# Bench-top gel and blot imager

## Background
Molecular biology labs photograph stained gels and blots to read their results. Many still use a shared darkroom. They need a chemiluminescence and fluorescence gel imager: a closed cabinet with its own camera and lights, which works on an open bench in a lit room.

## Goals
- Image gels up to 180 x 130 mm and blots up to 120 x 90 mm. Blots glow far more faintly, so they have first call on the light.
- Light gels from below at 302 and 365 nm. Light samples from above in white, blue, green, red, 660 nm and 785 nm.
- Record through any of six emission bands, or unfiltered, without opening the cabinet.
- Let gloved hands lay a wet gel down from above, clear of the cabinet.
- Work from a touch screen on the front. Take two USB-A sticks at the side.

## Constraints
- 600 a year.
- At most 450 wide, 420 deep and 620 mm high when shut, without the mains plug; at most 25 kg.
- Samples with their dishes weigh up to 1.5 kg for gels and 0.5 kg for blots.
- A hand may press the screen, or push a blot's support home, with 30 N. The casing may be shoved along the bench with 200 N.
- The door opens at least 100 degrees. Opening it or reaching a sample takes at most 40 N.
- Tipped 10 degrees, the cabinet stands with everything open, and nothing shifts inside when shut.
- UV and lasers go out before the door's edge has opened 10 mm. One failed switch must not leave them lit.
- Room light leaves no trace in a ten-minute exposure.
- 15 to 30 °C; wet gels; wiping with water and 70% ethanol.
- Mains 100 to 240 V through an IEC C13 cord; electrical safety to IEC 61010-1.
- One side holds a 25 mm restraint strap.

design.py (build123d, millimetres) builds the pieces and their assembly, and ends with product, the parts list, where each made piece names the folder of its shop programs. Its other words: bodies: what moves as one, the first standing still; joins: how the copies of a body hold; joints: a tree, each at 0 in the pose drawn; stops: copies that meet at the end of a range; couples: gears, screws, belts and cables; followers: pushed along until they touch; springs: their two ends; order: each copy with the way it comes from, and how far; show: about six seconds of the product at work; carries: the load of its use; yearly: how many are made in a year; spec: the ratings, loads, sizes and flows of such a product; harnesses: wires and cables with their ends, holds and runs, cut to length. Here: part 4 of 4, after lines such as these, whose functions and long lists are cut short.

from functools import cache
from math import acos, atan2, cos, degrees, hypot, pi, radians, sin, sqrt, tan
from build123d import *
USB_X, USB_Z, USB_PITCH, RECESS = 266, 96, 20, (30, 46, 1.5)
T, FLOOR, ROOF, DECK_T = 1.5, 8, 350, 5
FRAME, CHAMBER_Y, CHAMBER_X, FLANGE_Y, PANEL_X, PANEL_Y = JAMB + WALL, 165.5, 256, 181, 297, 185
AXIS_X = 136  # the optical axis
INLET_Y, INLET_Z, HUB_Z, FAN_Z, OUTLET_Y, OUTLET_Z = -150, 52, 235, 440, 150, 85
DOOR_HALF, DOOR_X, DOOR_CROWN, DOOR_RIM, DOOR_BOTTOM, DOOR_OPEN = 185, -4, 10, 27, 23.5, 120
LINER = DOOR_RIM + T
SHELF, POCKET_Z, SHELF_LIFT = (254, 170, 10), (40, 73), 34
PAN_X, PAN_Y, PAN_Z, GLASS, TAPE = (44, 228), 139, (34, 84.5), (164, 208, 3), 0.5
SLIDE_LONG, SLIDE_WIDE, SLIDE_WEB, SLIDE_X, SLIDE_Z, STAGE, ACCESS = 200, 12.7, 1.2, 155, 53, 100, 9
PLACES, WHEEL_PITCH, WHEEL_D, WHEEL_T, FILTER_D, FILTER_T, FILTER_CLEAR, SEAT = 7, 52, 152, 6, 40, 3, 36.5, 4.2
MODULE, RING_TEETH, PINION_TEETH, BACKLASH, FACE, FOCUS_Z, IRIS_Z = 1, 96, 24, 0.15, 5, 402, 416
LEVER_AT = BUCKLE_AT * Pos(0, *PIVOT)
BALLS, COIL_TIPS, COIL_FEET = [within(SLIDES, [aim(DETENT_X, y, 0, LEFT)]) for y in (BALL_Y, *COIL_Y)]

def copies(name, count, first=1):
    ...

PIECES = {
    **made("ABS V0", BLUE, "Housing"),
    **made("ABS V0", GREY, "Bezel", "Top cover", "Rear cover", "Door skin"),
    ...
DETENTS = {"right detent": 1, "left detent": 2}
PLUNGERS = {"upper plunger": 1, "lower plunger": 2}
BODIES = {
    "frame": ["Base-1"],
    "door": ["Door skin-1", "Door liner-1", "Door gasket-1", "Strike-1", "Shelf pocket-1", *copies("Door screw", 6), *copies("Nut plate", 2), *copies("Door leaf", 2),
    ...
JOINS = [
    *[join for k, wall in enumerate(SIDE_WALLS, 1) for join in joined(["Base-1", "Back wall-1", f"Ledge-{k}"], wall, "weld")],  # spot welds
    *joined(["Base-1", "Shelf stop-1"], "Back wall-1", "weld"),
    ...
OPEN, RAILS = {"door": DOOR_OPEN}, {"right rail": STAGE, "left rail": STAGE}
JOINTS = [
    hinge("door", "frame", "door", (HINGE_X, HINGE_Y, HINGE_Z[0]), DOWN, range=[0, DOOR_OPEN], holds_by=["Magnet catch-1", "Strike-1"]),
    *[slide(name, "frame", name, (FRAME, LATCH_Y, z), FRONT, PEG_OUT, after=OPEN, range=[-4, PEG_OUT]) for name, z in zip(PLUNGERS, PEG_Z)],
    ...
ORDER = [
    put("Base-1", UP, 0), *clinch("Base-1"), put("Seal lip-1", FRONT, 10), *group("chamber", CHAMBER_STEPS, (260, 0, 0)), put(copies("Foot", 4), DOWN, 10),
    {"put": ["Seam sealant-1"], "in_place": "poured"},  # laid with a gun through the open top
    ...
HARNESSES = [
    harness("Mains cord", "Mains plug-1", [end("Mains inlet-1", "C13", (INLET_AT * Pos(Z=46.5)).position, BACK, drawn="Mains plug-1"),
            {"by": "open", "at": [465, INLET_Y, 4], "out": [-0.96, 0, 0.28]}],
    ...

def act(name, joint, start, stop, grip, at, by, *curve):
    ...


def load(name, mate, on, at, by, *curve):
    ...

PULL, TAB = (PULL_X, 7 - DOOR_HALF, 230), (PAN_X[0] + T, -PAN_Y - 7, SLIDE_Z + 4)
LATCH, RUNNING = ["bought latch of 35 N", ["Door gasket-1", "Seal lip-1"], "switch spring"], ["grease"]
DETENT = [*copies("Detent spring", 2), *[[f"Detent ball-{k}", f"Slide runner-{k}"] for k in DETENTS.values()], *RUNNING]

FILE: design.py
ACTS = [
    act("plug in the cord", "plug", 16, 0, "Mains plug-1", (PANEL_X + 12, INLET_Y - 8, INLET_Z), ["socket contacts"], (16, 1), (13, 25), (2, 30), (0, 45)),
    act("door open", "door", 0, DOOR_OPEN, "Door liner-1", PULL, LATCH, (0, 20), (0.04, 1), (0.2, -12), (0.4, -6), (0.9, -6), (1, 0.3), (DOOR_OPEN, 0.3)),
    act("drawer out of its detent", "right rail", 0, STAGE, "Table pan-1", TAB, DETENT, (0, 12), (1.75, 3), (2.5, 3), (3.75, -2.3), (4.9, -2), (5, 2), (STAGE, 2)),
    act("drawer out", "table", 0, STAGE, "Table pan-1", TAB, RUNNING, (0, 2), (STAGE - 3, 3), (STAGE, 8)),
    load("lay the gel on the glass", "gel", "Filter glass-1", (AXIS_X, 0, PAN_Z[1] + TAPE + GLASS[2]), ["its weight"], (30, -0.5), (0, -0.5)),
    act("lift the shelf from the door", "shelf", 0, SHELF_LIFT, "Blot shelf-1", (LINER + SHELF[2], 0, POCKET_Z[0] + SHELF[1] + 3 - T / 2), ["its weight"], (0, 1.8), (SHELF_LIFT, 1.8)),
    act("drawer in", "table", STAGE, 0, "Table pan-1", TAB, RUNNING, (STAGE, 3), (0, 2)),
    act("drawer into its detent", "right rail", STAGE, 0, "Table pan-1", TAB, DETENT, (STAGE, 2), (5, 2), (4.9, 8.2), (3.75, 8.8), (2.5, 3), (1.75, 3), (0, -4.7)),
    act("door shut", "door", DOOR_OPEN, 0, "Door skin-1", PULL, LATCH, (DOOR_OPEN, 0.3), (1, 0.3), (0.9, 6), (0.4, 6), (0.2, 13), (0.04, 0), (0, -20)),
    load("push in a USB drive", "USB-A plug", "USB sockets-1", (USB_X, -PANEL_Y, USB_Z + USB_PITCH / 2), ["socket springs"], (0, 1), (4, 15), (9, 20)),
    act("lift the buckle's lever", "buckle", 0, 60, "Buckle lever-1", (LEVER_AT * Pos(0, 27, 1)).position, copies("Buckle washer", 2), (0, 0.5), (60, 0.4)),
]

product = {
    "name": "Chemiluminescence and fluorescence gel imager",
    "yearly": 600,
    "pieces": PIECES,
    "bodies": BODIES,
    "joins": JOINS,
    "joints": JOINTS,
    "stops": [{"joint": "door", "at": 0, "between": ["Strike-1", "Magnet catch-1"]}, {"joint": "door", "at": DOOR_OPEN, "between": ["Door leaf-1", "Frame leaf-1"]}],
    "couples": [{"follows": name, "drive": name + " motor", "ratio": -PINION_TEETH / RING_TEETH, "between": [f"Ring gear-{k}", f"Pinion-{k}"]} for k,
            name in enumerate(("focus", "iris"), 1)],
    "followers": [*[{"joint": name, "between": [f"Switch plunger-{k}", "Door liner-1"], "toward": 1} for name, k in PLUNGERS.items()],
                  *[{"joint": name, "between": [f"Detent ball-{k}", f"Slide runner-{k}"], "toward": -1} for name, k in DETENTS.items()]],
    "springs": [{"copy": f"Detent spring-{k}", "from": ["frame", list(COIL_FEET[k - 1].position)], "to": [name, list(COIL_TIPS[k - 1].position)]} for name, k in DETENTS.items()],
    "carries": [{"on": ["Filter glass-1"], "newtons": 20}],
    "spec": {"size": [None, None, 550], "grams": 21000, "volts": 230, "watts": 150, "mates": [["Lens-1", "C-mount male"], ["Camera-1", "C-mount female"]],
             "wetted": ["Filter glass-1", "Glass sealant-1", "Blot shelf-1"], "meets": ["water", "ethanol"], "range_c": [15, 30], "acts": ACTS},
    "order": ORDER,
    "harnesses": HARNESSES,
    "show": [{"move": OPEN, "seconds": 1.2}, {"move": RAILS, "seconds": 0.5}, {"move": {"table": STAGE}, "seconds": 0.5}, {"move": {"table": 0}, "seconds": 0.5},
             {"move": dict.fromkeys(RAILS, 0), "seconds": 0.5}, {"move": {"door": 0}, "seconds": 1.2},
             {"move": {"wheel": 3 * 360 / PLACES, "focus motor": 120, "iris motor": -160}, "seconds": 1},
             {"light": True, "seconds": 1}],
}
